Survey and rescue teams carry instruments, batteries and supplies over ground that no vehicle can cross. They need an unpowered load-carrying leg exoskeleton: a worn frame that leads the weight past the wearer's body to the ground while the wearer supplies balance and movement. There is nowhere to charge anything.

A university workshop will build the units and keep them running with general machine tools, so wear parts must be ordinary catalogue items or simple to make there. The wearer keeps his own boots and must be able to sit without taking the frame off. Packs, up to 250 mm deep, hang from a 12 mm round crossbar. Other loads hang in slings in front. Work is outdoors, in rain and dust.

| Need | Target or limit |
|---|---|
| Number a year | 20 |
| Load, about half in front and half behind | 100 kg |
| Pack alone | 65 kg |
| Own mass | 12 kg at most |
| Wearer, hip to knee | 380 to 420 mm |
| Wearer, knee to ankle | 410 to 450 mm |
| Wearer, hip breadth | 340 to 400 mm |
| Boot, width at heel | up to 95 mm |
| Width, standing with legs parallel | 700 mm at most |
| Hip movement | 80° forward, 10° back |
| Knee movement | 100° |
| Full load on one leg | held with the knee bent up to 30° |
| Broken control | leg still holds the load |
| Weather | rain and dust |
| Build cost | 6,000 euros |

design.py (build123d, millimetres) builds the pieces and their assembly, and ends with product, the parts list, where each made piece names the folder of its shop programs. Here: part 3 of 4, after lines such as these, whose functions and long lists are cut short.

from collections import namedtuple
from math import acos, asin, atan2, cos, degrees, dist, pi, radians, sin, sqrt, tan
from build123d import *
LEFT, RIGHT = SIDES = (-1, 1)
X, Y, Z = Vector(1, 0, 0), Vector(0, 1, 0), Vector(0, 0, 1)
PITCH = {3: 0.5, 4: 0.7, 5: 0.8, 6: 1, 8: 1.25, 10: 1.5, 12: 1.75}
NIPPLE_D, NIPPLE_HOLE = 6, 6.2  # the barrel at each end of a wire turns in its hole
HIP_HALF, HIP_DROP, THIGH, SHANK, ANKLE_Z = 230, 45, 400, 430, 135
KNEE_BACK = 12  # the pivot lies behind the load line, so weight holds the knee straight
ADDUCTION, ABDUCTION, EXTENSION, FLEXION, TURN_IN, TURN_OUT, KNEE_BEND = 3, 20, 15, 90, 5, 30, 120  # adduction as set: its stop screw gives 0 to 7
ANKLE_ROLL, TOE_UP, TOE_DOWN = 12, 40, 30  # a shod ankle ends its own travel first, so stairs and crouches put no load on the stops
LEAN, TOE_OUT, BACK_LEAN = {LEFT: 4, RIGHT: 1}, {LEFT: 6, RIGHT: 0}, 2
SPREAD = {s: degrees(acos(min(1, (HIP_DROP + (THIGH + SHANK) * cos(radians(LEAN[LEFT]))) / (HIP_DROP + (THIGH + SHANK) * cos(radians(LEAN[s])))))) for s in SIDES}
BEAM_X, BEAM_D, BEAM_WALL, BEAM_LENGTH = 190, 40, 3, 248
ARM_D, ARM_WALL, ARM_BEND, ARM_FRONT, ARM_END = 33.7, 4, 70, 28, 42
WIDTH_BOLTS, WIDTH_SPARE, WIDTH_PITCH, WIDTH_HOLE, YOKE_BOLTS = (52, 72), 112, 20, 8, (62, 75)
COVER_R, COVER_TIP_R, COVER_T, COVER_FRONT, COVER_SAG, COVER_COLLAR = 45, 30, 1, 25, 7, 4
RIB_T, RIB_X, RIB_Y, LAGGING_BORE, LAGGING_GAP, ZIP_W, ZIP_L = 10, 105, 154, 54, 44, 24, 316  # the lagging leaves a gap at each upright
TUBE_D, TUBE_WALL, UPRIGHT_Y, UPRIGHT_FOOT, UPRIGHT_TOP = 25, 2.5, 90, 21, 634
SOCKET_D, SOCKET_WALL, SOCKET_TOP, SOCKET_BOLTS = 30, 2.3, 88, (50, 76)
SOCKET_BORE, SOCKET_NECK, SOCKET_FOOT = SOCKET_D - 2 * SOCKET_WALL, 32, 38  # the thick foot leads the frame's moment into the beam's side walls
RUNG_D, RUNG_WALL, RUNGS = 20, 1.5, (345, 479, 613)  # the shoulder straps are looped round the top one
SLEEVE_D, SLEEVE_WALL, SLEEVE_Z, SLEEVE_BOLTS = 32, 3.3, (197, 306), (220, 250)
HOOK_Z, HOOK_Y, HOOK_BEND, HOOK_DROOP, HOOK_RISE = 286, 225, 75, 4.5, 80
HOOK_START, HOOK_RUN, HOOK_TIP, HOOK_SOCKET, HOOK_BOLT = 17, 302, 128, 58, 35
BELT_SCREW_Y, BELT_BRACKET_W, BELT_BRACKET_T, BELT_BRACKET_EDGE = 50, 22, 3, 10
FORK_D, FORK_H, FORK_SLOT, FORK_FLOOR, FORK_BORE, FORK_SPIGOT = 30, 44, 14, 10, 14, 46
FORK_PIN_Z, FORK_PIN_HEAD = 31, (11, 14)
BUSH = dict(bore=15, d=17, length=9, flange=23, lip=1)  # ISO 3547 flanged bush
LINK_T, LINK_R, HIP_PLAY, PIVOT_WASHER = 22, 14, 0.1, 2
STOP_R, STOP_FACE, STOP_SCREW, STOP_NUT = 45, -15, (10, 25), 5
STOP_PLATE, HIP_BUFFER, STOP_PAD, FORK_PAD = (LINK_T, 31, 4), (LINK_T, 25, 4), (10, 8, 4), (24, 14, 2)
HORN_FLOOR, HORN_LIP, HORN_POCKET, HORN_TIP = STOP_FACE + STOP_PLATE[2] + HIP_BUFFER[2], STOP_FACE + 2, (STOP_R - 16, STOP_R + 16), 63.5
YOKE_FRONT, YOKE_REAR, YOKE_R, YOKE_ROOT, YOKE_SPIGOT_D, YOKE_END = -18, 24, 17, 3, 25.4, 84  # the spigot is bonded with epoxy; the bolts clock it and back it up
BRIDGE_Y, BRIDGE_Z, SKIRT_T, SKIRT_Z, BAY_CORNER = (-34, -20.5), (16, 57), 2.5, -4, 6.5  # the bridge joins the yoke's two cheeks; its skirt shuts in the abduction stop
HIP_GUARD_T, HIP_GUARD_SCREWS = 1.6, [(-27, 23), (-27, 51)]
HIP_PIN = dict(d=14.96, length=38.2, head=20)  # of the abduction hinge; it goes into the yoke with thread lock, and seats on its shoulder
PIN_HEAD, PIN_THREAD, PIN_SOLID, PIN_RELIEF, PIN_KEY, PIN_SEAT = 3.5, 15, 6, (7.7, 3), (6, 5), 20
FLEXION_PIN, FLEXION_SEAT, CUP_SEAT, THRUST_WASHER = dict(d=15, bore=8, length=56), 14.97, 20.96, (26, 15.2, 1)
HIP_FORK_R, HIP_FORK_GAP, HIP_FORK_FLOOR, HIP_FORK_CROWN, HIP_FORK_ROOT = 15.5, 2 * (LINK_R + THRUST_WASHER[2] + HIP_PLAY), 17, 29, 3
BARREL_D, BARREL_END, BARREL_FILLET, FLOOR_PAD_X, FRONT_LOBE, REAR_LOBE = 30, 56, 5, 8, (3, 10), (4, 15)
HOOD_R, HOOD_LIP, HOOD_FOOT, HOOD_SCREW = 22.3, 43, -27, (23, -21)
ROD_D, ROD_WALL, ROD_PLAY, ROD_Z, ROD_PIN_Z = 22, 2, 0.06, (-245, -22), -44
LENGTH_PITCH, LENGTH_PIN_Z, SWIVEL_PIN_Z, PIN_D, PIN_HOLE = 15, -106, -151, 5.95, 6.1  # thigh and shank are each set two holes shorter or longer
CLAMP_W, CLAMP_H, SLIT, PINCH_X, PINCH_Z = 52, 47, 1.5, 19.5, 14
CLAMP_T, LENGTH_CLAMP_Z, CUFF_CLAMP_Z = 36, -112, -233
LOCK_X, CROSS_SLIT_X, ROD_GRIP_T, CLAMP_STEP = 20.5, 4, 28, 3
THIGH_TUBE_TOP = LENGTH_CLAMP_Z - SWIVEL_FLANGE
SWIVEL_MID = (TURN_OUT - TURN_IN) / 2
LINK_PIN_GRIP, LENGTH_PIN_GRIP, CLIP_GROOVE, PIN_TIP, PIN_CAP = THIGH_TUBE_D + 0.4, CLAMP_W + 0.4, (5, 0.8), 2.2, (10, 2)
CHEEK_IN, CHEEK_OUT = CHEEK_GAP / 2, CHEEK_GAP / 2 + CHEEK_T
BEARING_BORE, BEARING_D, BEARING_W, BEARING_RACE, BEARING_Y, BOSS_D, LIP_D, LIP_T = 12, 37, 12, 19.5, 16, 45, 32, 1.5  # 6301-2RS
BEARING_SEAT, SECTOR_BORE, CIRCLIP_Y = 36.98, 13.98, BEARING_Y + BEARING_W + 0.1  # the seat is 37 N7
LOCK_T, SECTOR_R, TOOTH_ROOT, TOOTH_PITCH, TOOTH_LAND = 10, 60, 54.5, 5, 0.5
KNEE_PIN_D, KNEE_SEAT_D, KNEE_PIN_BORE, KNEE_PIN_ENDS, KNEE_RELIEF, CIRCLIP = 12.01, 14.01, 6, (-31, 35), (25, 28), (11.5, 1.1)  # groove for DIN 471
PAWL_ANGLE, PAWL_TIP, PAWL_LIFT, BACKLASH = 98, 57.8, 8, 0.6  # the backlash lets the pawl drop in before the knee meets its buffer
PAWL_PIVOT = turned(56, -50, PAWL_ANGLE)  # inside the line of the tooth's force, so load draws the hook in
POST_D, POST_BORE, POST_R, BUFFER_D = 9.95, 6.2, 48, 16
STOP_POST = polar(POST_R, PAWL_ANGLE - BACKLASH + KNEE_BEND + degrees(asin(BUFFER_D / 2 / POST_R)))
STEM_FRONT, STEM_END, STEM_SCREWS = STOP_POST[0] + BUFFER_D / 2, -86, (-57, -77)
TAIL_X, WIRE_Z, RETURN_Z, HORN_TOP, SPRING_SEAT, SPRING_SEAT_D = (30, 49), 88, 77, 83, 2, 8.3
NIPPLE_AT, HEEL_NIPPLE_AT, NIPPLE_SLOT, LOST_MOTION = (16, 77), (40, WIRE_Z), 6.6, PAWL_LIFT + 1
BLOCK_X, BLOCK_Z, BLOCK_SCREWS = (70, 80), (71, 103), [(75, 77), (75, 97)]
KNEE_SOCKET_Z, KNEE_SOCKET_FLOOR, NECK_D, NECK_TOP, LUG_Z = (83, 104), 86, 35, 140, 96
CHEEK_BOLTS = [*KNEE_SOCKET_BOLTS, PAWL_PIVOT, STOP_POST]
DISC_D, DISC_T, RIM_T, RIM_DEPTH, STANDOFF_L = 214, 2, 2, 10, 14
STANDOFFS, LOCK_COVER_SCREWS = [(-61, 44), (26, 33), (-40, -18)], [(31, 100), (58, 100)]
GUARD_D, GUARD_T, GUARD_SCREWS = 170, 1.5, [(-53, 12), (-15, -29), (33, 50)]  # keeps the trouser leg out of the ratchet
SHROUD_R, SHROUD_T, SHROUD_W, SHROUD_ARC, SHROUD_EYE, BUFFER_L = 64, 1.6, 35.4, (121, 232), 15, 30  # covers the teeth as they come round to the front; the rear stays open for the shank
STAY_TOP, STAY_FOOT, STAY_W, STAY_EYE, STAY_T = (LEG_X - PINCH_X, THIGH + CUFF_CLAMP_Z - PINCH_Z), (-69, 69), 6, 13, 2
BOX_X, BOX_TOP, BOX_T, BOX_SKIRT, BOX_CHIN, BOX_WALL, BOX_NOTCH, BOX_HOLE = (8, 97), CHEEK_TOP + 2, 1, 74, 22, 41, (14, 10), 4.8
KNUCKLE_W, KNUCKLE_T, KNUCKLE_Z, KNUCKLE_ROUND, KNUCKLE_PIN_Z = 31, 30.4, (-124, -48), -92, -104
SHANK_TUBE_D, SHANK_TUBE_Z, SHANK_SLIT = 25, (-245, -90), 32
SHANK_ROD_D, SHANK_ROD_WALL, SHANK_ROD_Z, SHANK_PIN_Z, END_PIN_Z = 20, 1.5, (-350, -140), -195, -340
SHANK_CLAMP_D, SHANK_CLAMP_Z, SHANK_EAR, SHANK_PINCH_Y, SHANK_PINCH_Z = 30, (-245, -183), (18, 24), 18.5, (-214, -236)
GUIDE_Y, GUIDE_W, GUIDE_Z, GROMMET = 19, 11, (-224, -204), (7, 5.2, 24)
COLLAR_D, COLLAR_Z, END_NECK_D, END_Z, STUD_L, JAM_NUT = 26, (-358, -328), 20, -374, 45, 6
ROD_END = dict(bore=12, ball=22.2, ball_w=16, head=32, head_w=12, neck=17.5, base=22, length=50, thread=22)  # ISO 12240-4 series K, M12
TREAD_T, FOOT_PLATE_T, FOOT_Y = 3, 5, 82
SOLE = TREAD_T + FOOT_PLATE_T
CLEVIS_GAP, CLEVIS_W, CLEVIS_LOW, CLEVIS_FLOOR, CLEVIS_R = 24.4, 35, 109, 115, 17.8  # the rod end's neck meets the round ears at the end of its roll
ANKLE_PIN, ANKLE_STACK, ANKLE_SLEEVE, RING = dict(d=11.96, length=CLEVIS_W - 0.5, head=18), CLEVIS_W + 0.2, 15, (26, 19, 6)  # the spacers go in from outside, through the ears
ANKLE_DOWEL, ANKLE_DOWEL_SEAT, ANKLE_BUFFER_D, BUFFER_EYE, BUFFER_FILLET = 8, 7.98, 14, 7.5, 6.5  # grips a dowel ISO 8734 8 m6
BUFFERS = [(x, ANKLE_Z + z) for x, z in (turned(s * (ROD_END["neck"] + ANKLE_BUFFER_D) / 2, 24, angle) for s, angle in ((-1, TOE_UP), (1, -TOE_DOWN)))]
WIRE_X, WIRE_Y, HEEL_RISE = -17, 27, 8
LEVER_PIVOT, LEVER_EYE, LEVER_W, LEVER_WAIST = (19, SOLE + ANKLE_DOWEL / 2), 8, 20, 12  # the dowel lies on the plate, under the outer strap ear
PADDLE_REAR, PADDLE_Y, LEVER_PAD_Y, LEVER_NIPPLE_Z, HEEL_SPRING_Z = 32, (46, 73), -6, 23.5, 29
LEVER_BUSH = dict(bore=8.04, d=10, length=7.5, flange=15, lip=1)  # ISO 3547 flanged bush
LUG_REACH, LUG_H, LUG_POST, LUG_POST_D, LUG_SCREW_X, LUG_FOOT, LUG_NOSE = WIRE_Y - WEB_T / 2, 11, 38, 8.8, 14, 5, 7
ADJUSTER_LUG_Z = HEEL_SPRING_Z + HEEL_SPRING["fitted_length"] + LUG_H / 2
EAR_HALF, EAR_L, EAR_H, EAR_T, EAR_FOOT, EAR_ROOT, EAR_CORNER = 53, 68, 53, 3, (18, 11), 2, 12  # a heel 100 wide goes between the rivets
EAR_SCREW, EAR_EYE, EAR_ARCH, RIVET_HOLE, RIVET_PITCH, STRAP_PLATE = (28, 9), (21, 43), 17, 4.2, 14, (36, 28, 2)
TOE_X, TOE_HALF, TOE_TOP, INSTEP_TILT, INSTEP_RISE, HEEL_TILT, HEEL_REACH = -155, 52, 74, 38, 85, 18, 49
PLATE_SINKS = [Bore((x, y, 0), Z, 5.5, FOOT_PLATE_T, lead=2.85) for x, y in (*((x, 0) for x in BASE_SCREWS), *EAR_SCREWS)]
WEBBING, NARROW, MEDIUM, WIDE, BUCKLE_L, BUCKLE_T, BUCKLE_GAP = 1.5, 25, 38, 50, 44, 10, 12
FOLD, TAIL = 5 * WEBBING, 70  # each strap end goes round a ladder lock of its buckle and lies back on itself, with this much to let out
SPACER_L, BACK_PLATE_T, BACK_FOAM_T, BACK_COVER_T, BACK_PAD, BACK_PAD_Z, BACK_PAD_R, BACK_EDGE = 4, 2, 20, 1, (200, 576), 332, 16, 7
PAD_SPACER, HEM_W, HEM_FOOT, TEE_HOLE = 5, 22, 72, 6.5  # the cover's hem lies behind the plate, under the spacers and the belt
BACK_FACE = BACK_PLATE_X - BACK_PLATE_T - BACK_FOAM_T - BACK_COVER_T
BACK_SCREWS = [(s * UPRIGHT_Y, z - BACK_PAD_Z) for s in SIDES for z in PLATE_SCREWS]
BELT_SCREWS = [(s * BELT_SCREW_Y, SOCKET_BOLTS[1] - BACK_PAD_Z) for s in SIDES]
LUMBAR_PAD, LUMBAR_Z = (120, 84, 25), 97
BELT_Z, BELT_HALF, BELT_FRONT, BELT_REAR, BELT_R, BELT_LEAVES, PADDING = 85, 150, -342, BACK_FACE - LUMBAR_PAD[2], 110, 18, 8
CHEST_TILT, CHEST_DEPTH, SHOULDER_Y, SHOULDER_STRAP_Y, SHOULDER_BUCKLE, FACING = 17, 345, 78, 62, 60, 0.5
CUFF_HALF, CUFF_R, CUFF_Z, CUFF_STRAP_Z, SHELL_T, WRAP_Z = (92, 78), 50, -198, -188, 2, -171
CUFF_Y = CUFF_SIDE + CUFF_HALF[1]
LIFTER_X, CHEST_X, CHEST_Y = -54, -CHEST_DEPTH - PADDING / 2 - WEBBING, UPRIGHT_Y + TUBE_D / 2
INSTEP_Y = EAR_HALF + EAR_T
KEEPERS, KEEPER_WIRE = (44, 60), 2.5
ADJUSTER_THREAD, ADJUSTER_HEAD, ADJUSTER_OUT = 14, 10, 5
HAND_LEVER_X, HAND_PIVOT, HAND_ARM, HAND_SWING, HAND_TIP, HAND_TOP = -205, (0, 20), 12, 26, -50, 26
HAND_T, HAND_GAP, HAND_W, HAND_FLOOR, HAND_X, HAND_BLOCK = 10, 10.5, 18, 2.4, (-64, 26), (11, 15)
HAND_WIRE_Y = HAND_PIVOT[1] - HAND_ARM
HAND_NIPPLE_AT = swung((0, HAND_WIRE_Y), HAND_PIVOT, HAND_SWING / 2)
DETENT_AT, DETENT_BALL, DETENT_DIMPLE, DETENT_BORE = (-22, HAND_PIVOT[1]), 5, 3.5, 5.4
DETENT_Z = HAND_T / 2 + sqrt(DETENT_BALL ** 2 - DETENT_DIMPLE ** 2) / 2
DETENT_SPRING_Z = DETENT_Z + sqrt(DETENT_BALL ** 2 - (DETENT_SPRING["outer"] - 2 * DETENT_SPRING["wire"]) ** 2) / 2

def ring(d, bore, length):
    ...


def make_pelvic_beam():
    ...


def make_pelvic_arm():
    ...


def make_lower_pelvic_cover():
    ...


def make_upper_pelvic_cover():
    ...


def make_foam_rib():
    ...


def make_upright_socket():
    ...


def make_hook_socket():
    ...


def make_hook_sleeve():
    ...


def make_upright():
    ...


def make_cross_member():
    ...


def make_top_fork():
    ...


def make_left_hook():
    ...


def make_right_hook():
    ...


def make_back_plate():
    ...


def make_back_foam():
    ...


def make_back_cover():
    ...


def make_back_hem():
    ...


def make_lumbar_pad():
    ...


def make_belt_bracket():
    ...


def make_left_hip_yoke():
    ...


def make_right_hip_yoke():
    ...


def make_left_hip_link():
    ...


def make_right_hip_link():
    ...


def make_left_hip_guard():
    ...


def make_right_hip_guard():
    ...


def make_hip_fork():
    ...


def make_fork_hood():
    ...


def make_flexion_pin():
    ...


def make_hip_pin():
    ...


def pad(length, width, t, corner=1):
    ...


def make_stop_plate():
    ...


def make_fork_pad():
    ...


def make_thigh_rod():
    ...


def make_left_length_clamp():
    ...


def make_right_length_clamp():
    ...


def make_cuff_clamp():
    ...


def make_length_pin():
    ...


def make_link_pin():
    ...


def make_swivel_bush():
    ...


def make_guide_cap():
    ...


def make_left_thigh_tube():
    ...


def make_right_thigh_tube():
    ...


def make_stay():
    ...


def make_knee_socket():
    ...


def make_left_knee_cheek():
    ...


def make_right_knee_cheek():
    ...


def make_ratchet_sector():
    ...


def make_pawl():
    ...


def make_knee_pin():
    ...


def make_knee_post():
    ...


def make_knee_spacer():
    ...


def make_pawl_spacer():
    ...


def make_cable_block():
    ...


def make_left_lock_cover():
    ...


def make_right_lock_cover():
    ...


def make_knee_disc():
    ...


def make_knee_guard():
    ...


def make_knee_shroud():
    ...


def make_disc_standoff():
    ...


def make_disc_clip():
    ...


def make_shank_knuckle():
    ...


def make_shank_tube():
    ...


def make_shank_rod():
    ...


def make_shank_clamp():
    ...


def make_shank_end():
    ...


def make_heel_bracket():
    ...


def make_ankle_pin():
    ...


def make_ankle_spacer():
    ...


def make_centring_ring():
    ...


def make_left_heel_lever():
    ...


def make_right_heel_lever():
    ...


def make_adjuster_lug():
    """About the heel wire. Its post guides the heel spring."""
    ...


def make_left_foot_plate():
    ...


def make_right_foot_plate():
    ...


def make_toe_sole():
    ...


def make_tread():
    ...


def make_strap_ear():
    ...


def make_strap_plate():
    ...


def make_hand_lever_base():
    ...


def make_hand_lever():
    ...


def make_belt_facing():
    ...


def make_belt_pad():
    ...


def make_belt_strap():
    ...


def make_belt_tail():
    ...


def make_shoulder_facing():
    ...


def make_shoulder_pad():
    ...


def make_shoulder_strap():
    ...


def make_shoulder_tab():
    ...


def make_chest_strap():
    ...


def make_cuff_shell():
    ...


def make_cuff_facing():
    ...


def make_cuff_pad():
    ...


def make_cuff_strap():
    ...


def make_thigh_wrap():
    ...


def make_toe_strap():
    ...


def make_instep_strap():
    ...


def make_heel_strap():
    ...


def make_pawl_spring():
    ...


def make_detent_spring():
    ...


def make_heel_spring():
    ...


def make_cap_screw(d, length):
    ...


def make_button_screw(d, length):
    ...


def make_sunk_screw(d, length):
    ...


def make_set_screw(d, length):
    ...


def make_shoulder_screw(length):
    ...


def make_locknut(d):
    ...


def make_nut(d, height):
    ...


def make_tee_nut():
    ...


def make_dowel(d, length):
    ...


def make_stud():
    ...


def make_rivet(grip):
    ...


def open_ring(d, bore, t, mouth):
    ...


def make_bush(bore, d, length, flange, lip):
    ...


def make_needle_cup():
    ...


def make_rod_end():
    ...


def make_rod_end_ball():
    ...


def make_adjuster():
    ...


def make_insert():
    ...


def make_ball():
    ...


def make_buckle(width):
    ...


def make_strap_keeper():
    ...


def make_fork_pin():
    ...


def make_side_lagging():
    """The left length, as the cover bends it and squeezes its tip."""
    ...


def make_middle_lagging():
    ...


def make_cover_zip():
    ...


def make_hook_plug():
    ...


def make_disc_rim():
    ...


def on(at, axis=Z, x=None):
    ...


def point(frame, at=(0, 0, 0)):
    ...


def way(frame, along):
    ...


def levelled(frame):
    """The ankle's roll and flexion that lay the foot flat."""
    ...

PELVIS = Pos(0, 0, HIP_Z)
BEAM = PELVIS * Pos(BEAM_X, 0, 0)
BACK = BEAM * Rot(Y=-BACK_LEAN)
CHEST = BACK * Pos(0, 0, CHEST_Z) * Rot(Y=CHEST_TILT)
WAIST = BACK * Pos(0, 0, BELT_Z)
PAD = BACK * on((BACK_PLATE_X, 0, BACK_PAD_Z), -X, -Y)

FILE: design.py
OVER = {LEFT: Rot(), RIGHT: Rot(X=180)}  # a piece of the left leg serves on the right when turned over ...
ROUND = {LEFT: Rot(), RIGHT: Rot(Z=180)}  # ... or turned round
HOOK = {s: BACK * Pos(0, s * UPRIGHT_Y, HOOK_Z) * Rot(Y=-HOOK_DROOP) for s in SIDES}
TIP = {s: HOOK[s] * Pos(-HOOK_BEND - HOOK_RUN, s * (HOOK_Y - UPRIGHT_Y), HOOK_BEND) * Rot(Y=HOOK_RISE) * on((-HOOK_TIP, 0, -HOOK_BEND), -X) for s in SIDES}
HAND = {s: WAIST * on((HAND_LEVER_X, s * (BELT_HALF + WEBBING), 0), s * X, -Z) for s in SIDES}
COLLAR = {s: CHEST * on((CHEST_X + WEBBING, s * SHOULDER_STRAP_Y, SHOULDER_BUCKLE), Y, -Z) for s in SIDES}
YOKE = {s: PELVIS * Pos(0, s * HIP_HALF, 0) for s in SIDES}
LINK = {s: YOKE[s] * Rot(X=s * SPREAD[s]) for s in SIDES}

HORN = {s: LINK[s] * Rot(X=s * ADDUCTION) * on((0, -s * HORN_FLOOR, STOP_R), s * Y, X) for s in SIDES}
FORK = {s: LINK[s] * Pos(0, 0, -HIP_DROP) * Rot(Y=-LEAN[s]) for s in SIDES}
SWIVEL = {s: FORK[s] * Rot(Z=-s * TOE_OUT[s]) for s in SIDES}
SHIN = {s: SWIVEL[s] * Pos(0, 0, -THIGH) for s in SIDES}
KNEE = {s: SHIN[s] * Pos(KNEE_BACK, 0, 0) for s in SIDES}
ANKLE = {s: SHIN[s] * Pos(0, 0, -SHANK) for s in SIDES}
BALL = {s: ANKLE[s] * Rot(X=levelled(ANKLE[s])[0]) for s in SIDES}
FOOT = {s: BALL[s] * Rot(Y=levelled(ANKLE[s])[1]) * Pos(0, 0, -ANKLE_Z) for s in SIDES}
SHOE = {s: FOOT[s] * Pos(0, -s * FOOT_Y, 0) for s in SIDES}
TREADLE = {s: FOOT[s] * Pos(WIRE_X, -s * LEVER_PIVOT[0], LEVER_PIVOT[1]) for s in SIDES}
LUG = {s: FOOT[s] * Pos(WIRE_X, s * WIRE_Y, ADJUSTER_LUG_Z) * ROUND[s] for s in SIDES}
INSTEP = {s: SHOE[s] * Pos(WIRE_X - EAR_EYE[0], 0, SOLE + EAR_EYE[1]) * Rot(Y=-INSTEP_TILT) for s in SIDES}
HEEL = {s: SHOE[s] * Pos(WIRE_X + EAR_EYE[0], 0, SOLE + EAR_EYE[1]) * Rot(Y=-HEEL_TILT) for s in SIDES}
STAY_WAY = Vector(STAY_FOOT[0] - STAY_TOP[0], 0, STAY_FOOT[1] - STAY_TOP[1])


def sideways(frame, place, y, facing):
    """At (x, z) of a link's side view, y across, with its axis along facing * Y."""
    return frame * on((place[0], y, place[1]), facing * Y, X)


def adjusters(s, out):
    """The four cable adjusters of a leg: at the knee for the heel cable, at the knee for the hand cable, at the heel, at the hand lever."""
    return (KNEE[s] * on((BLOCK_X[1] + out, 0, WIRE_Z), X, Y), KNEE[s] * on((NIPPLE_AT[0], 0, KNEE_SOCKET_Z[1] + out), Z, X),
            LUG[s] * Pos(0, 0, LUG_H / 2 + out), HAND[s] * on((HAND_X[1] + out, HAND_WIRE_Y, 0), X, Z))


def clevis_pins(s):
    """Place and grip of the thigh's length pin, the swivel's stop pin and the shank's length pin."""
    return [(frame * on((grip / 2 - 0.2, 0, z), X, Y), grip)
            for frame, z, grip in ((FORK[s], LENGTH_PIN_Z, LENGTH_PIN_GRIP), (FORK[s], SWIVEL_PIN_Z, LINK_PIN_GRIP), (SHIN[s], SHANK_PIN_Z, LINK_PIN_GRIP))]


def strap_rivets(s):
    """Where each rivet leaves its webbing: instep strap, then heel strap."""
    return [frame * on((0, e * (INSTEP_Y + WEBBING), z), e * Y) for frame, z in ((INSTEP[s], 0), (INSTEP[s], -RIVET_PITCH), (HEEL[s], 0)) for e in SIDES]


if __name__ == "__main__":
    arm, rib, upright_socket, upright, rung, top_fork = make_pelvic_arm(), make_foam_rib(), make_upright_socket(), make_upright(), make_cross_member(), make_top_fork()
    sleeve, hook_socket, hood, hip_fork, hip_pin, stop_pad = make_hook_sleeve(), make_hook_socket(), make_fork_hood(), make_hip_fork(), make_hip_pin(), pad(*STOP_PAD)
    thigh_rod, cuff_clamp, length_pin, link_pin = make_thigh_rod(), make_cuff_clamp(), make_length_pin(), make_link_pin()
    swivel_bush, guide_cap, stay, knee_socket, sector, pawl = make_swivel_bush(), make_guide_cap(), make_stay(), make_knee_socket(), make_ratchet_sector(), make_pawl()
    left_cheek, right_cheek, knee_pin, post, block, disc = make_left_knee_cheek(), make_right_knee_cheek(), make_knee_pin(), make_knee_post(), make_cable_block(), make_knee_disc()
    knee_spacer, pawl_spacer, standoff, knuckle, shank_tube = make_knee_spacer(), make_pawl_spacer(), make_disc_standoff(), make_shank_knuckle(), make_shank_tube()
    shank_rod, shank_clamp, shank_end, bracket, ankle_pin = make_shank_rod(), make_shank_clamp(), make_shank_end(), make_heel_bracket(), make_ankle_pin()
    ankle_spacer, centring_ring, strap_plate, lug, toe_sole = make_ankle_spacer(), make_centring_ring(), make_strap_plate(), make_adjuster_lug(), make_toe_sole()
    tread, ear, toe_strap, instep_strap, heel_strap = make_tread(), make_strap_ear(), make_toe_strap(), make_instep_strap(), make_heel_strap()
    hip_bush, adjuster, wide_buckle, buckle, nipple = make_bush(**BUSH), make_adjuster(), make_buckle(WIDE), make_buckle(MEDIUM), make_dowel(NIPPLE_D, LOCK_T)
    button = {size: make_button_screw(*size) for size in ((4, 6), (4, 8), (4, 10), (5, 10), (5, 16), (5, 35), (6, 45), (6, 50), (8, 30), (8, 40))}
    locknut = {d: make_locknut(d) for d in (5, 6, 8, 10)}
    dowel, thin_nut, e_clip, instep_rivet, heel_rivet = make_dowel(5, 30), make_nut(6, 3), open_ring(11, 5, 0.7, 4.1), make_rivet(6.5), make_rivet(5.3)
    m4_washer, m5_washer, spacer = ring(9, 4.3, 0.8), ring(10, 5.3, 1), ring(10, 5.3, SPACER_L)
    disc_clip, disc_y, foot_screw = make_disc_clip(), CHEEK_OUT + STANDOFF_L, make_sunk_screw(5, 16)
    frame_bolts = [(SOCKET_NECK, SOCKET_BOLTS[0], 0), (SOCKET_NECK, SOCKET_BOLTS[1], BELT_BRACKET_T), *((SLEEVE_D, z, 0) for z in SLEEVE_BOLTS)]

    assembly = Compound(children=[
        BEAM * make_pelvic_beam(),  # Pelvic beam-1
        *[PELVIS * OVER[s] * arm for s in SIDES],  # Pelvic arm
        *[BEAM * on((BEAM_D / 2, s * y, 0), -X) * make_shoulder_screw(BEAM_D) for s in SIDES for y in WIDTH_BOLTS],  # Width bolt
        *[BEAM * on((BEAM_D / 2, s * y, 0), X) * locknut[6] for s in SIDES for y in WIDTH_BOLTS],  # Width locknut
        *[PELVIS * place * rib for s in SIDES for place in (on((RIB_X, s * HIP_HALF, -COVER_SAG), X, Z), on((BEAM_X, s * RIB_Y, -COVER_SAG), Y, Z))],  # Foam rib
        *[PELVIS * Pos(0, 0, -COVER_SAG) * OVER[s] * make_side_lagging() for s in SIDES],  # Side lagging
        *[BEAM * Pos(0, 0, -COVER_SAG) * OVER[s] * make_middle_lagging() for s in SIDES],  # Middle lagging
        PELVIS * Pos(0, 0, -COVER_SAG) * make_upper_pelvic_cover(),  # Upper pelvic cover-1
        PELVIS * Pos(0, 0, -COVER_SAG) * Rot(X=180) * make_lower_pelvic_cover(),  # Lower pelvic cover-1
        BEAM * Pos(0, 0, -COVER_SAG) * make_cover_zip(),  # Cover zip-1
        *[BACK * Pos(0, s * UPRIGHT_Y, 0) * upright_socket for s in SIDES],  # Upright socket
        *[BACK * Pos(0, s * UPRIGHT_Y, 0) * upright for s in SIDES],  # Upright
        *[BACK * Pos(0, 0, z) * rung for z in RUNGS],  # Cross member
        *[BACK * Pos(0, s * UPRIGHT_Y, UPRIGHT_TOP) * top_fork for s in SIDES],  # Top fork
        *[BACK * on((FORK_D / 2, s * UPRIGHT_Y, UPRIGHT_TOP + FORK_PIN_Z), X, Z) * make_fork_pin() for s in SIDES],  # Fork pin
        *[BACK * Pos(0, s * UPRIGHT_Y, 0) * sleeve for s in SIDES],  # Hook sleeve
        *[sideways(BACK, (0, HOOK_Z), s * UPRIGHT_Y, s) * hook_socket for s in SIDES],  # Hook socket
        HOOK[LEFT] * make_left_hook(),  # Left hook-1
        HOOK[RIGHT] * make_right_hook(),  # Right hook-1
        *[TIP[s] * make_hook_plug() for s in SIDES],  # Hook plug
        *[BACK * Pos(0, s * (UPRIGHT_Y + HOOK_BOLT), HOOK_Z + SOCKET_D / 2) * button[8, 40] for s in SIDES],  # Hook bolt
        *[BACK * on((0, s * (UPRIGHT_Y + HOOK_BOLT), HOOK_Z - SOCKET_D / 2), -Z) * locknut[8] for s in SIDES],  # Hook locknut
        *[sideways(BACK, (0, z), s * (UPRIGHT_Y + d / 2), s) * button[6, 45] for s in SIDES for d, z, _ in frame_bolts],  # Frame bolt
        *[sideways(BACK, (0, z), s * (UPRIGHT_Y - d / 2 - under), -s) * locknut[6] for s in SIDES for d, z, under in frame_bolts],  # Frame locknut
        *[BACK * Pos(0, s * (UPRIGHT_Y - SOCKET_NECK / 2), SOCKET_BOLTS[1]) * OVER[s] * make_belt_bracket() for s in SIDES],  # Belt bracket
        PAD * make_back_plate(),  # Back plate-1
        PAD * Pos(0, 0, BACK_PLATE_T) * make_back_foam(),  # Back foam-1
        PAD * make_back_cover(),  # Back cover-1
        PAD * Pos(0, 0, -BACK_COVER_T) * make_back_hem(),  # Back hem-1
        BACK * on((BACK_FACE, 0, LUMBAR_Z), -X, -Y) * make_lumbar_pad(),  # Lumbar pad-1
        *[PAD * on((*at, -BACK_COVER_T), -Z) * ring(12, 6.6, PAD_SPACER) for at in BACK_SCREWS],  # Plate spacer
        *[PAD * Pos(*at, BACK_PLATE_T) * make_tee_nut() for at in BACK_SCREWS + BELT_SCREWS],  # Tee nut
        *[PAD * on((*at, -BACK_COVER_T - PAD_SPACER - TUBE_D), -Z) * button[5, 35] for at in BACK_SCREWS],  # Pad screw
        *[PAD * on((*at, -BACK_COVER_T - WEBBING - BELT_BRACKET_T), -Z) * button[5, 10] for at in BELT_SCREWS],  # Belt screw
        *[sideways(CHEST, (0, 0), s * (CHEST_Y + WEBBING), s) * m5_washer for s in SIDES],  # Harness washer
        *[sideways(CHEST, (0, 0), s * (CHEST_Y + WEBBING + 1), s) * button[5, 35] for s in SIDES],  # Harness screw
        *[sideways(CHEST, (0, 0), s * (CHEST_Y - TUBE_D), -s) * locknut[5] for s in SIDES],  # Harness locknut
        WAIST * make_belt_facing(),  # Belt facing-1
        WAIST * make_belt_pad(),  # Belt pad-1
        WAIST * make_belt_strap(),  # Belt strap-1
        sideways(WAIST, (BELT_FRONT - FOLD, 0), -(BUCKLE_L + NARROW) / 2 - 1, -1) * make_belt_tail(),  # Belt tail-1
        WAIST * on((BELT_FRONT, 0, 0), Z, Y) * wide_buckle,  # Belt buckle-1
        *[sideways(BACK, (0, 0), s * SHOULDER_Y, -1) * make_shoulder_facing() for s in SIDES],  # Shoulder facing
        *[sideways(BACK, (0, 0), s * SHOULDER_Y, -1) * make_shoulder_pad() for s in SIDES],  # Shoulder pad
        *[sideways(BACK, (0, 0), s * SHOULDER_STRAP_Y, -1) * make_shoulder_strap() for s in SIDES],  # Shoulder strap
        *[COLLAR[s] * Rot(X=180) * make_shoulder_tab() for s in SIDES],  # Shoulder tab
        *[COLLAR[s] * make_buckle(NARROW) for s in SIDES],  # Shoulder buckle
        *[CHEST * OVER[-s] * make_chest_strap() for s in SIDES],  # Chest strap
        CHEST * on((CHEST_X, 0, 0), Z, Y) * buckle,  # Chest buckle-1
        *[HAND[s] * make_hand_lever_base() for s in SIDES],  # Hand lever base
        *[HAND[s] * make_hand_lever() for s in SIDES],  # Hand lever
        *[HAND[s] * Pos(*HAND_PIVOT, -HAND_W / 2) * make_dowel(4, HAND_W) for s in SIDES],  # Hand lever pin
        *[HAND[s] * on((HAND_X[1], HAND_WIRE_Y, 0), X) * make_insert() for s in SIDES],  # Adjuster insert
        *[HAND[s] * Pos(*DETENT_AT, DETENT_Z) * make_ball() for s in SIDES],  # Detent ball
        *[HAND[s] * Pos(*DETENT_AT, DETENT_SPRING_Z) * make_detent_spring() for s in SIDES],  # Detent spring

        YOKE[LEFT] * make_left_hip_yoke(),  # Left hip yoke-1
        YOKE[RIGHT] * make_right_hip_yoke(),  # Right hip yoke-1
        *[YOKE[s] * Pos(x, 0, ARM_D / 2) * make_cap_screw(6, 45) for s in SIDES for x in YOKE_BOLTS],  # Yoke bolt
        *[YOKE[s] * on((x, 0, -ARM_D / 2), -Z, Y) * locknut[6] for s in SIDES for x in YOKE_BOLTS],  # Yoke locknut
        *[sideways(YOKE[s], (0, STOP_R), s * (STOP_SCREW[1] - STOP_FACE), s) * make_set_screw(*STOP_SCREW) for s in SIDES],  # Stop screw
        *[sideways(YOKE[s], (0, STOP_R), -s * BRIDGE_Y[0], s) * make_nut(STOP_SCREW[0], STOP_NUT) for s in SIDES],  # Stop nut
        YOKE[LEFT] * make_left_hip_guard(),  # Left hip guard-1
        YOKE[RIGHT] * make_right_hip_guard(),  # Right hip guard-1
        *[YOKE[s] * on((YOKE_FRONT - HIP_GUARD_T, -s * y, z), -X) * button[4, 8] for s in SIDES for y, z in HIP_GUARD_SCREWS],  # Hip guard screw
        LINK[LEFT] * make_left_hip_link(),  # Left hip link-1
        LINK[RIGHT] * make_right_hip_link(),  # Right hip link-1
        *[HORN[s] * pad(*HIP_BUFFER) for s in SIDES],  # Hip buffer
        *[HORN[s] * Pos(0, 0, HIP_BUFFER[2]) * make_stop_plate() for s in SIDES],  # Stop plate
        *[LINK[s] * on((e * LINK_T / 2, 0, 0), e * X) * hip_bush for s in SIDES for e in SIDES],  # Hip bush
        *[YOKE[s] * on((PIN_SEAT - HIP_PIN["length"], 0, 0), -X) * hip_pin for s in SIDES],  # Hip pin
        *[sideways(LINK[s], (0, -HIP_DROP), 0, s) * make_flexion_pin() for s in SIDES],  # Flexion pin
        *[sideways(LINK[s], (0, -HIP_DROP), e * LINK_R, e) * ring(*THRUST_WASHER) for s in SIDES for e in SIDES],  # Thrust washer
        *[sideways(FORK[s], (0, 0), e * HIP_FORK_GAP / 2, e) * make_needle_cup() for s in SIDES for e in SIDES],  # Needle bearing
        *[FORK[s] * hip_fork for s in SIDES],  # Hip fork
        *[FORK[s] * hood for s in SIDES],  # Fork hood
        *[FORK[s] * on((HIP_FORK_R + HIP_GUARD_T, e * HOOD_SCREW[0], HOOD_SCREW[1]), X) * button[4, 8] for s in SIDES for e in SIDES],  # Hood screw
        *[place * stop_pad for s in SIDES for place in (YOKE[s] * on((0, -s * (BRIDGE_Y[1] - STOP_PAD[1] / 2), BRIDGE_Z[0]), -Z, X), FOOT[s] * Pos(WIRE_X, -s * LEVER_PAD_Y, SOLE))],  # Stop pad
        *[FORK[s] * on((e * FLOOR_PAD_X, 0, -HIP_FORK_FLOOR), Z, Y) * make_fork_pad() for s in SIDES for e in SIDES],  # Fork pad

        *[FORK[s] * thigh_rod for s in SIDES],  # Thigh rod
        *[place * dowel for s in SIDES for place in (FORK[s] * on((-BARREL_D / 2, 0, ROD_PIN_Z), X), SHIN[s] * on((-BARREL_D / 2, 0, KNUCKLE_PIN_Z), X))],  # Dowel
        FORK[LEFT] * Pos(0, 0, LENGTH_CLAMP_Z) * make_left_length_clamp(),  # Left length clamp-1
        FORK[RIGHT] * Pos(0, 0, LENGTH_CLAMP_Z) * make_right_length_clamp(),  # Right length clamp-1
        *[sideways(FORK[s], (-LOCK_X, LENGTH_CLAMP_Z + PINCH_Z), s * ROD_GRIP_T / 2, s) * make_cap_screw(6, 25) for s in SIDES],  # Length clamp screw
        *[sideways(FORK[s], (-LOCK_X, LENGTH_CLAMP_Z - PINCH_Z), s * CLAMP_T / 2, s) * make_cap_screw(6, 35) for s in SIDES],  # Swivel clamp screw
        *[clevis_pins(s)[0][0] * length_pin for s in SIDES],  # Length pin
        *[place * link_pin for s in SIDES for place, _ in clevis_pins(s)[1:]],  # Link pin
        *[place * Pos(0, 0, -grip - 0.75) * e_clip for s in SIDES for place, grip in clevis_pins(s)],  # E clip
        *[SWIVEL[s] * Pos(0, 0, THIGH_TUBE_TOP) * swivel_bush for s in SIDES],  # Swivel bush
        *[FORK[s] * Pos(0, 0, ROD_Z[0]) * guide_cap for s in SIDES],  # Guide cap
        SWIVEL[LEFT] * Rot(Z=-SWIVEL_MID) * make_left_thigh_tube(),  # Left thigh tube-1
        SWIVEL[RIGHT] * Rot(Z=SWIVEL_MID) * make_right_thigh_tube(),  # Right thigh tube-1
        *[SWIVEL[s] * Pos(0, 0, CUFF_CLAMP_Z) * OVER[s] * cuff_clamp for s in SIDES],  # Cuff clamp
        *[sideways(SWIVEL[s], (-PINCH_X, CUFF_CLAMP_Z + z), s * (CLAMP_T / 2 + out), s) * make_cap_screw(5, 35)
          for s in SIDES for z, out in ((PINCH_Z, 0), (-PINCH_Z, SPACER_L + STAY_T))],  # Cuff clamp screw
        *[SWIVEL[s] * Pos(0, 0, CUFF_Z) * ROUND[s] * make_cuff_shell() for s in SIDES],  # Cuff shell
        *[sideways(SWIVEL[s], (e * PINCH_X, CUFF_CLAMP_Z), -s * (CLAMP_T / 2 + SHELL_T), -s) * button[5, 10] for s in SIDES for e in SIDES],  # Cuff screw
        *[SWIVEL[s] * Pos(0, 0, CUFF_Z) * OVER[s] * make_cuff_facing() for s in SIDES],  # Cuff facing
        *[SWIVEL[s] * Pos(0, 0, CUFF_Z) * OVER[s] * make_cuff_pad() for s in SIDES],  # Cuff pad
        *[SWIVEL[s] * Pos(0, 0, CUFF_STRAP_Z) * OVER[s] * make_cuff_strap() for s in SIDES],  # Cuff strap
        *[SWIVEL[s] * on((CUFF_HALF[0], -s * CUFF_Y, CUFF_STRAP_Z), Z, -Y) * wide_buckle for s in SIDES],  # Cuff buckle
        *[SWIVEL[s] * Pos(0, 0, WRAP_Z) * OVER[s] * make_thigh_wrap() for s in SIDES],  # Thigh wrap
        *[KNEE[s] * on((STAY_TOP[0], s * CHEEK_OUT, STAY_TOP[1]), s * Y, STAY_WAY) * stay for s in SIDES],  # Stay
        *[sideways(KNEE[s], STAY_TOP, s * CLAMP_T / 2, s) * spacer for s in SIDES],  # Stay spacer
        *[sideways(KNEE[s], STAY_FOOT, s * (CHEEK_OUT + STAY_T), s) * button[5, 16] for s in SIDES],  # Stay screw
        *[sideways(KNEE[s], STAY_FOOT, s * CHEEK_IN, -s) * locknut[5] for s in SIDES],  # Stay locknut

        *[KNEE[s] * knee_socket for s in SIDES],  # Knee socket
        *[KNEE[s] * left_cheek for s in SIDES],  # Left knee cheek
        *[KNEE[s] * right_cheek for s in SIDES],  # Right knee cheek
        *[sideways(KNEE[s], at, -s * CHEEK_OUT, -s) * button[6, 50] for s in SIDES for at in CHEEK_BOLTS],  # Cheek bolt
        *[sideways(KNEE[s], at, s * CHEEK_OUT, s) * make_nut(6, 5.2) for s in SIDES for at in CHEEK_BOLTS],  # Cheek nut
        *[sideways(KNEE[s], (0, 0), e * BEARING_Y, e) * ring(BEARING_D, BEARING_RACE + 0.4, BEARING_W) for s in SIDES for e in (-s, s)],  # Bearing outer ring
        *[sideways(KNEE[s], (0, 0), e * BEARING_Y, e) * ring(BEARING_RACE, BEARING_BORE, BEARING_W) for s in SIDES for e in (-s, s)],  # Bearing inner ring
        *[sideways(KNEE[s], (0, 0), 0, s) * knee_pin for s in SIDES],  # Knee pin
        *[sideways(KNEE[s], (0, 0), 0, s) * knee_spacer for s in SIDES],  # Knee spacer
        *[sideways(KNEE[s], (0, 0), s * (BEARING_Y + BEARING_W), s) * make_nut(10, 5) for s in SIDES],  # Knee nut
        *[sideways(KNEE[s], (0, 0), -s * (CIRCLIP_Y + 0.05), -s) * open_ring(15.5, CIRCLIP[0], 1, 2) for s in SIDES],  # Circlip
        *[KNEE[s] * sector for s in SIDES],  # Ratchet sector
        *[KNEE[s] * pawl for s in SIDES],  # Pawl
        *[sideways(KNEE[s], at, -s * CHEEK_IN, s) * post for s in SIDES for at in (PAWL_PIVOT, STOP_POST)],  # Knee post
        *[sideways(KNEE[s], PAWL_PIVOT, e * CHEEK_IN, -e) * pawl_spacer for s in SIDES for e in (-s, s)],  # Pawl spacer
        *[sideways(KNEE[s], STOP_POST, -BUFFER_L / 2, 1) * ring(BUFFER_D, 10, BUFFER_L) for s in SIDES],  # Knee buffer
        *[KNEE[s] * make_knee_shroud() for s in SIDES],  # Knee shroud
        *[KNEE[s] * block for s in SIDES],  # Cable block
        *[sideways(KNEE[s], at, e * CHEEK_OUT, e) * make_sunk_screw(4, 12) for s in SIDES for e in (-s, s) for at in BLOCK_SCREWS],  # Block screw
        *[KNEE[s] * on((TAIL_X[1] - SPRING_SEAT, 0, RETURN_Z), X) * make_pawl_spring() for s in SIDES],  # Pawl spring
        *[place * Pos(0, 0, -LOCK_T / 2) * nipple for s in SIDES
          for place in (*(sideways(KNEE[s], at, 0, 1) for at in (NIPPLE_AT, HEEL_NIPPLE_AT)), FOOT[s] * on((WIRE_X, s * WIRE_Y, LEVER_NIPPLE_Z), X), HAND[s] * Pos(*HAND_NIPPLE_AT))],  # Cable nipple
        *[place * adjuster for s in SIDES for place in adjusters(s, ADJUSTER_OUT)],  # Cable adjuster
        *[place * thin_nut for s in SIDES for place in adjusters(s, 0)],  # Adjuster nut
        KNEE[LEFT] * make_left_lock_cover(),  # Left lock cover-1
        KNEE[RIGHT] * make_right_lock_cover(),  # Right lock cover-1
        *[sideways(KNEE[s], at, e * (CHEEK_OUT + BOX_T), e) * button[4, 6] for s in SIDES for e in (-s, s) for at in LOCK_COVER_SCREWS],  # Cover screw
        *[sideways(KNEE[s], (0, 0), -s * (CHEEK_OUT + GUARD_T / 2), -1) * make_knee_guard() for s in SIDES],  # Knee guard
        *[sideways(KNEE[s], at, -s * (CHEEK_OUT + GUARD_T), -s) * button[4, 6] for s in SIDES for at in GUARD_SCREWS],  # Guard screw
        *[sideways(KNEE[s], at, s * CHEEK_OUT, s) * standoff for s in SIDES for at in STANDOFFS],  # Disc standoff
        *[sideways(KNEE[s], at, s * CHEEK_IN, -s) * button[4, 10] for s in SIDES for at in STANDOFFS],  # Standoff screw
        *[sideways(SHIN[s], (0, 0), s * disc_y, s) * disc for s in SIDES],  # Knee disc
        *[sideways(KNEE[s], at, s * CHEEK_OUT, s) * disc_clip for s in SIDES for at in STANDOFFS],  # Disc clip
        *[sideways(SHIN[s], (0, 0), s * disc_y, s) * make_disc_rim() for s in SIDES],  # Disc rim

        *[SHIN[s] * ROUND[s] * knuckle for s in SIDES],  # Shank knuckle
        *[sideways(SHIN[s], (0, z), s * KNUCKLE_T / 2, s) * button[8, 30] for s in SIDES for z in STEM_SCREWS],  # Sector screw
        *[SHIN[s] * shank_tube for s in SIDES],  # Shank tube
        *[SHIN[s] * Pos(0, 0, SHANK_CLAMP_Z[1] + 9) * ring(SHANK_TUBE_D + 2, SHANK_TUBE_D + 0.05, 48) for s in SIDES],  # Chafe sleeve
        *[SHIN[s] * ROUND[s] * shank_clamp for s in SIDES],  # Shank clamp
        *[SHIN[s] * ROUND[s] * on((-SHANK_EAR[0] / 2, SHANK_PINCH_Y, z), -X) * button[5, 16] for s in SIDES for z in SHANK_PINCH_Z],  # Shank clamp screw
        *[SHIN[s] * Pos(0, s * GUIDE_Y, (sum(GUIDE_Z) - GROMMET[2]) / 2) * ring(*GROMMET) for s in SIDES],  # Cable grommet
        *[SHIN[s] * shank_rod for s in SIDES],  # Shank rod
        *[SHIN[s] * shank_end for s in SIDES],  # Shank end
        *[SHIN[s] * on((-COLLAR_D / 2, 0, END_PIN_Z), X) * make_dowel(5, COLLAR_D) for s in SIDES],  # End dowel
        *[ANKLE[s] * Pos(0, 0, ROD_END["length"] - 20 + STUD_L) * make_stud() for s in SIDES],  # Ankle stud
        *[ANKLE[s] * Pos(0, 0, ROD_END["length"]) * make_nut(12, JAM_NUT) for s in SIDES],  # Jam nut
        *[ANKLE[s] * make_rod_end() for s in SIDES],  # Rod end
        *[sideways(BALL[s], (0, 0), 0, s) * make_rod_end_ball() for s in SIDES],  # Rod end ball

        *[FOOT[s] * bracket for s in SIDES],  # Heel bracket
        *[sideways(FOOT[s], (0, ANKLE_Z), s * ANKLE_STACK / 2, s) * ankle_pin for s in SIDES],  # Ankle pin
        *[sideways(FOOT[s], (0, ANKLE_Z), -s * ANKLE_STACK / 2, -s) * ring(20, 10.5, PIVOT_WASHER) for s in SIDES],  # Pivot washer
        *[sideways(FOOT[s], (0, ANKLE_Z), -s * (ANKLE_STACK / 2 + PIVOT_WASHER), -s) * locknut[10] for s in SIDES],  # Pivot locknut
        *[sideways(FOOT[s], (0, ANKLE_Z), e * ANKLE_STACK / 2, -e) * ankle_spacer for s in SIDES for e in SIDES],  # Ankle spacer
        *[sideways(ANKLE[s], (0, 0), e * ROD_END["head_w"] / 2, e) * centring_ring for s in SIDES for e in SIDES],  # Centring ring
        *[sideways(FOOT[s], at, 0.2 - CLEVIS_GAP / 2, 1) * ring(ANKLE_BUFFER_D, ANKLE_DOWEL, CLEVIS_GAP - 0.4) for s in SIDES for at in BUFFERS],  # Ankle buffer
        *[place * Pos(0, 0, -CLEVIS_W / 2) * make_dowel(ANKLE_DOWEL, CLEVIS_W) for s in SIDES
          for place in (*(sideways(FOOT[s], at, 0, 1) for at in BUFFERS), TREADLE[s] * Rot(Y=90))],  # Ankle dowel
        *[TREADLE[s] * on((e * LEVER_W / 2, 0, 0), e * X) * make_bush(**LEVER_BUSH) for s in SIDES for e in SIDES],  # Lever bush
        FOOT[LEFT] * Pos(0, 0, TREAD_T) * make_left_foot_plate(),  # Left foot plate-1
        FOOT[RIGHT] * Pos(0, 0, TREAD_T) * make_right_foot_plate(),  # Right foot plate-1

        *[FOOT[s] * Pos(0, 0, SOLE - FOOT_PLATE_T / 2) * OVER[s] * toe_sole for s in SIDES],  # Toe sole
        *[FOOT[s] * Pos(0, 0, TREAD_T / 2) * OVER[s] * tread for s in SIDES],  # Tread
        *[FOOT[s] * on((b.at[0], -s * b.at[1], TREAD_T), -Z) * foot_screw for s in SIDES for b in PLATE_SINKS],  # Foot screw
        FOOT[LEFT] * Pos(WIRE_X, 0, 0) * make_left_heel_lever(),  # Left heel lever-1
        FOOT[RIGHT] * Pos(WIRE_X, 0, 0) * make_right_heel_lever(),  # Right heel lever-1
        *[FOOT[s] * Pos(WIRE_X, s * WIRE_Y, HEEL_SPRING_Z) * make_heel_spring() for s in SIDES],  # Heel spring
        *[LUG[s] * lug for s in SIDES],  # Adjuster lug
        *[sideways(LUG[s], (e * LUG_SCREW_X, 0), LUG_REACH - LUG_FOOT, -1) * button[4, 10] for s in SIDES for e in SIDES],  # Lug screw
        *[SHOE[s] * Pos(WIRE_X, e * EAR_HALF, SOLE) * ROUND[-e] * ear for s in SIDES for e in SIDES],  # Strap ear
        *[SHOE[s] * on((TOE_X, 0, 0), X, Z) * toe_strap for s in SIDES],  # Toe strap
        *[INSTEP[s] * on((0, 0, 0), e * X, e * Y) * instep_strap for s in SIDES for e in SIDES],  # Instep strap
        *[HEEL[s] * heel_strap for s in SIDES],  # Heel strap
        *[SHOE[s] * on((TOE_X, 0, TOE_TOP), X, Y) * buckle for s in SIDES],  # Toe buckle
        *[INSTEP[s] * on((0, 0, INSTEP_RISE), X, Y) * buckle for s in SIDES],  # Instep buckle
        *[INSTEP[s] * Pos(0, s * (INSTEP_Y + FOLD / 2), z) * make_strap_keeper() for s in SIDES for z in KEEPERS],  # Strap keeper
        *[sideways(INSTEP[s], (0, -RIVET_PITCH / 2), e * (INSTEP_Y + WEBBING), e) * strap_plate for s in SIDES for e in SIDES],  # Strap plate
        *[place * Pos(0, 0, STRAP_PLATE[2]) * instep_rivet for s in SIDES for place in strap_rivets(s)[:4]],  # Instep rivet
        *[place * m4_washer for s in SIDES for place in strap_rivets(s)[4:]],  # Strap washer
        *[place * Pos(0, 0, 0.8) * heel_rivet for s in SIDES for place in strap_rivets(s)[4:]],  # Heel rivet
    ])

    # ---- Names of the copies: a leg's own pieces are numbered left leg first
    PER_LEG = {"Hip bush": 2, "Needle bearing": 2, "Thrust washer": 2, "Hood screw": 2, "Stop pad": 2, "Fork pad": 2, "Dowel": 2, "Link pin": 2, "E clip": 3, "Cuff clamp screw": 2,
               "Cuff screw": 2, "Cheek bolt": 5, "Cheek nut": 5, "Bearing outer ring": 2, "Bearing inner ring": 2, "Knee post": 2, "Hip guard screw": 2, "Disc clip": 3,
               "Pawl spacer": 2, "Block screw": 4, "Cable nipple": 4, "Cable adjuster": 4, "Adjuster nut": 4, "Cover screw": 4, "Disc standoff": 3, "Standoff screw": 3,
               "Sector screw": 2, "Shank clamp screw": 2, "Ankle spacer": 2, "Centring ring": 2, "Ankle buffer": 2, "Ankle dowel": 3, "Lever bush": 2, "Foot screw": 8, "Lug screw": 2,
               "Strap ear": 2, "Strap plate": 2, "Instep strap": 2, "Instep rivet": 4, "Strap keeper": 2, "Strap washer": 2, "Heel rivet": 2, "Yoke bolt": 2, "Yoke locknut": 2,
               "Frame bolt": 4, "Frame locknut": 4, "Foam rib": 2, "Width bolt": 2, "Width locknut": 2, "Guard screw": 3}
    NAME = {LEFT: "left", RIGHT: "right"}

    def of(s, piece, i=1):
        if piece in ("hip yoke", "hip link", "hip guard", "length clamp", "thigh tube", "lock cover", "foot plate", "heel lever", "hook"):
            return f"{NAME[s].title()} {piece}-1"
        return f"{piece}-{i + (s == RIGHT) * PER_LEG.get(piece, 1)}"

    def some(s, piece, *numbers):
        return [of(s, piece, i) for i in numbers]

    def every(s, *pieces):
        return [of(s, piece, i + 1) for piece in pieces for i in range(PER_LEG.get(piece, 1))]

    def cheek(s, hand):
        return of(s, f"{NAME[hand].title()} knee cheek")

    def made(material, finish, *names, **more):
        return {name: {"folder": name.lower().replace(" ", "_"), "material": material, "finish": finish, **more} for name in names}

    def bought(what, *names, **more):
        return {name: {"bought": what, **more} for name in names}

    def thread(male, d, start, end):
        return [{"male": male, "d": d, "pitch": PITCH[d], "from": [0, 0, start], "to": [0, 0, end]}]

    def put(frame, along, travel, *copies):
        return {"put": list(copies), "from": way(frame, along), "travel": travel}

    def laid(how, *copies):
        return {"put": list(copies), "in_place": how}

    def group(name, steps, frame, along, travel):
        return {"group": name, "steps": steps}, put(frame, along, travel, "@" + name)

    def leg_bodies(s):
        bodies = {
            "hip link": every(s, "hip link", "Hip bush", "Hip buffer", "Stop plate", "Flexion pin", "Thrust washer"),
            "upper thigh": [*every(s, "Hip fork", "Needle bearing", "Fork hood", "Hood screw", "Thigh rod", "length clamp", "Length clamp screw", "Swivel clamp screw", "Length pin", "Guide cap"),
                            *every(s, "Fork pad"), of(s, "Dowel"), of(s, "Link pin"), *some(s, "E clip", 1, 2)],
            "thigh": [*every(s, "thigh tube", "Swivel bush", "Cuff clamp", "Cuff clamp screw", "Cuff shell", "Cuff screw", "Cuff facing", "Cuff pad", "Cuff strap", "Cuff buckle", "Thigh wrap",
                             "Stay", "Stay spacer", "Stay screw", "Stay locknut", "Knee socket", "Left knee cheek", "Right knee cheek", "Cheek bolt", "Cheek nut",
                             "Bearing outer ring", "Knee post", "Pawl spacer", "Knee buffer", "Cable block", "Block screw", "Pawl spring", "lock cover", "Cover screw",
                             "Knee guard", "Guard screw", "Knee shroud", "Disc standoff", "Standoff screw", "Knee disc", "Disc clip", "Disc rim"),
                      *some(s, "Cable adjuster", 1, 2), *some(s, "Adjuster nut", 1, 2)],
            "pawl": [of(s, "Pawl"), *some(s, "Cable nipple", 1, 2)],
            "shank": [*every(s, "Ratchet sector", "Knee pin", "Knee spacer", "Knee nut", "Bearing inner ring", "Circlip", "Shank knuckle", "Sector screw", "Shank tube", "Chafe sleeve",
                             "Shank clamp", "Shank clamp screw", "Cable grommet", "Shank rod", "Shank end", "End dowel", "Ankle stud", "Jam nut", "Rod end", "Centring ring"),
                      of(s, "Dowel", 2), of(s, "Link pin", 2), of(s, "E clip", 3)],
            "ankle ball": every(s, "Rod end ball"),
            "foot": [*every(s, "Heel bracket", "Ankle pin", "Ankle spacer", "Pivot washer", "Pivot locknut", "Ankle buffer", "Ankle dowel", "Adjuster lug", "Lug screw", "Heel spring",
                            "foot plate", "Toe sole", "Tread", "Foot screw", "Strap ear", "Toe strap", "Instep strap", "Heel strap", "Toe buckle", "Instep buckle", "Strap keeper",
                            "Strap plate", "Instep rivet", "Strap washer", "Heel rivet"), of(s, "Stop pad", 2), of(s, "Cable adjuster", 3), of(s, "Adjuster nut", 3)],
            "heel lever": [*every(s, "heel lever", "Lever bush"), of(s, "Cable nipple", 3)],
            "hand lever": [of(s, "Hand lever"), of(s, "Cable nipple", 4)],
            "detent": every(s, "Detent ball")}
        return {f"{NAME[s]} {body}": copies for body, copies in bodies.items()}

    def leg_hinges(s):
        """Name, body it is on, body it moves, frame, place, axis, range, and the copies that meet at its two ends."""
        roll, flex = levelled(ANKLE[s])
        link, swivel, knee = of(s, "hip link"), [of(s, "Link pin"), of(s, "thigh tube")], every(s, "Ratchet sector", "Knee buffer")
        neck, hand = every(s, "Rod end", "Heel bracket"), every(s, "Hand lever", "Hand lever base")
        return [
            ("hip abduction", None, "hip link", YOKE[s], (0, 0), s * X, (-ADDUCTION - SPREAD[s], ABDUCTION - SPREAD[s]), [every(s, "Stop plate", "Stop screw"), [link, of(s, "Stop pad")]]),
            ("hip flexion", "hip link", "upper thigh", FORK[s], (0, 0), Y, (LEAN[s] - EXTENSION, LEAN[s] + FLEXION), [[link, of(s, "Fork pad", i)] for i in (2, 1)]),
            ("thigh rotation", "upper thigh", "thigh", FORK[s], (0, THIGH_TUBE_TOP), -s * Z, (-TURN_IN - TOE_OUT[s], TURN_OUT - TOE_OUT[s]), [swivel, swivel]),
            ("knee", "thigh", "shank", KNEE[s], (0, 0), -Y, (0, KNEE_BEND), [knee, knee]),
            ("ankle roll", "shank", "ankle ball", ANKLE[s], (0, 0), X, (-ANKLE_ROLL - roll, ANKLE_ROLL - roll), [neck, neck]),
            # The nut clamps the ball between its spacers, so flexion too turns in the rod end's seat
            ("ankle flexion", "ankle ball", "foot", BALL[s], (0, 0), Y, (-TOE_DOWN - flex, TOE_UP - flex), [[of(s, "Rod end"), of(s, "Ankle buffer", i)] for i in (2, 1)]),
            ("heel lever", "foot", "heel lever", TREADLE[s], (0, 0), -s * X, (0, HEEL_RISE), [[of(s, "heel lever"), stop] for stop in (of(s, "Tread"), of(s, "Stop pad", 2))]),
            ("pawl", "thigh", "pawl", KNEE[s], PAWL_PIVOT, Y, (0, PAWL_LIFT), []),
            ("hand lever", None, "hand lever", HAND[s] * Pos(*HAND_PIVOT), (0, 0), -Z, (0, HAND_SWING), [hand, hand])]

    def leg_joints(s):
        n = NAME[s]
        free = {"holds_by": "hand", "lifted": True}  # the wearer's leg moves and holds these, with that foot alone off the floor
        more = {"knee": {**free, "after": {f"{n} heel lever": HEEL_RISE}}, "pawl": {}, "heel lever": {"holds_by": "load", "lifted": True},
                "thigh rotation": {"holds_by": every(s, "length clamp", "thigh tube"), "lifted": True}, "hand lever": {"holds_by": every(s, "Detent ball", "Hand lever")}}
        return [*({"name": f"{n} {name}", "type": "hinge", "on": f"{n} {parent}" if parent else "pelvis", "moves": f"{n} {child}", "at": point(frame, (at[0], 0, at[1])),
                   "axis": way(frame, axis), "range": limits, **more.get(name, free)} for name, parent, child, frame, at, axis, limits, _ in leg_hinges(s)),
                {"name": f"{n} detent", "type": "slide", "on": "pelvis", "moves": f"{n} detent", "at": point(HAND[s], (*DETENT_AT, DETENT_Z)), "axis": way(HAND[s], Z), "range": (0, 1)}]
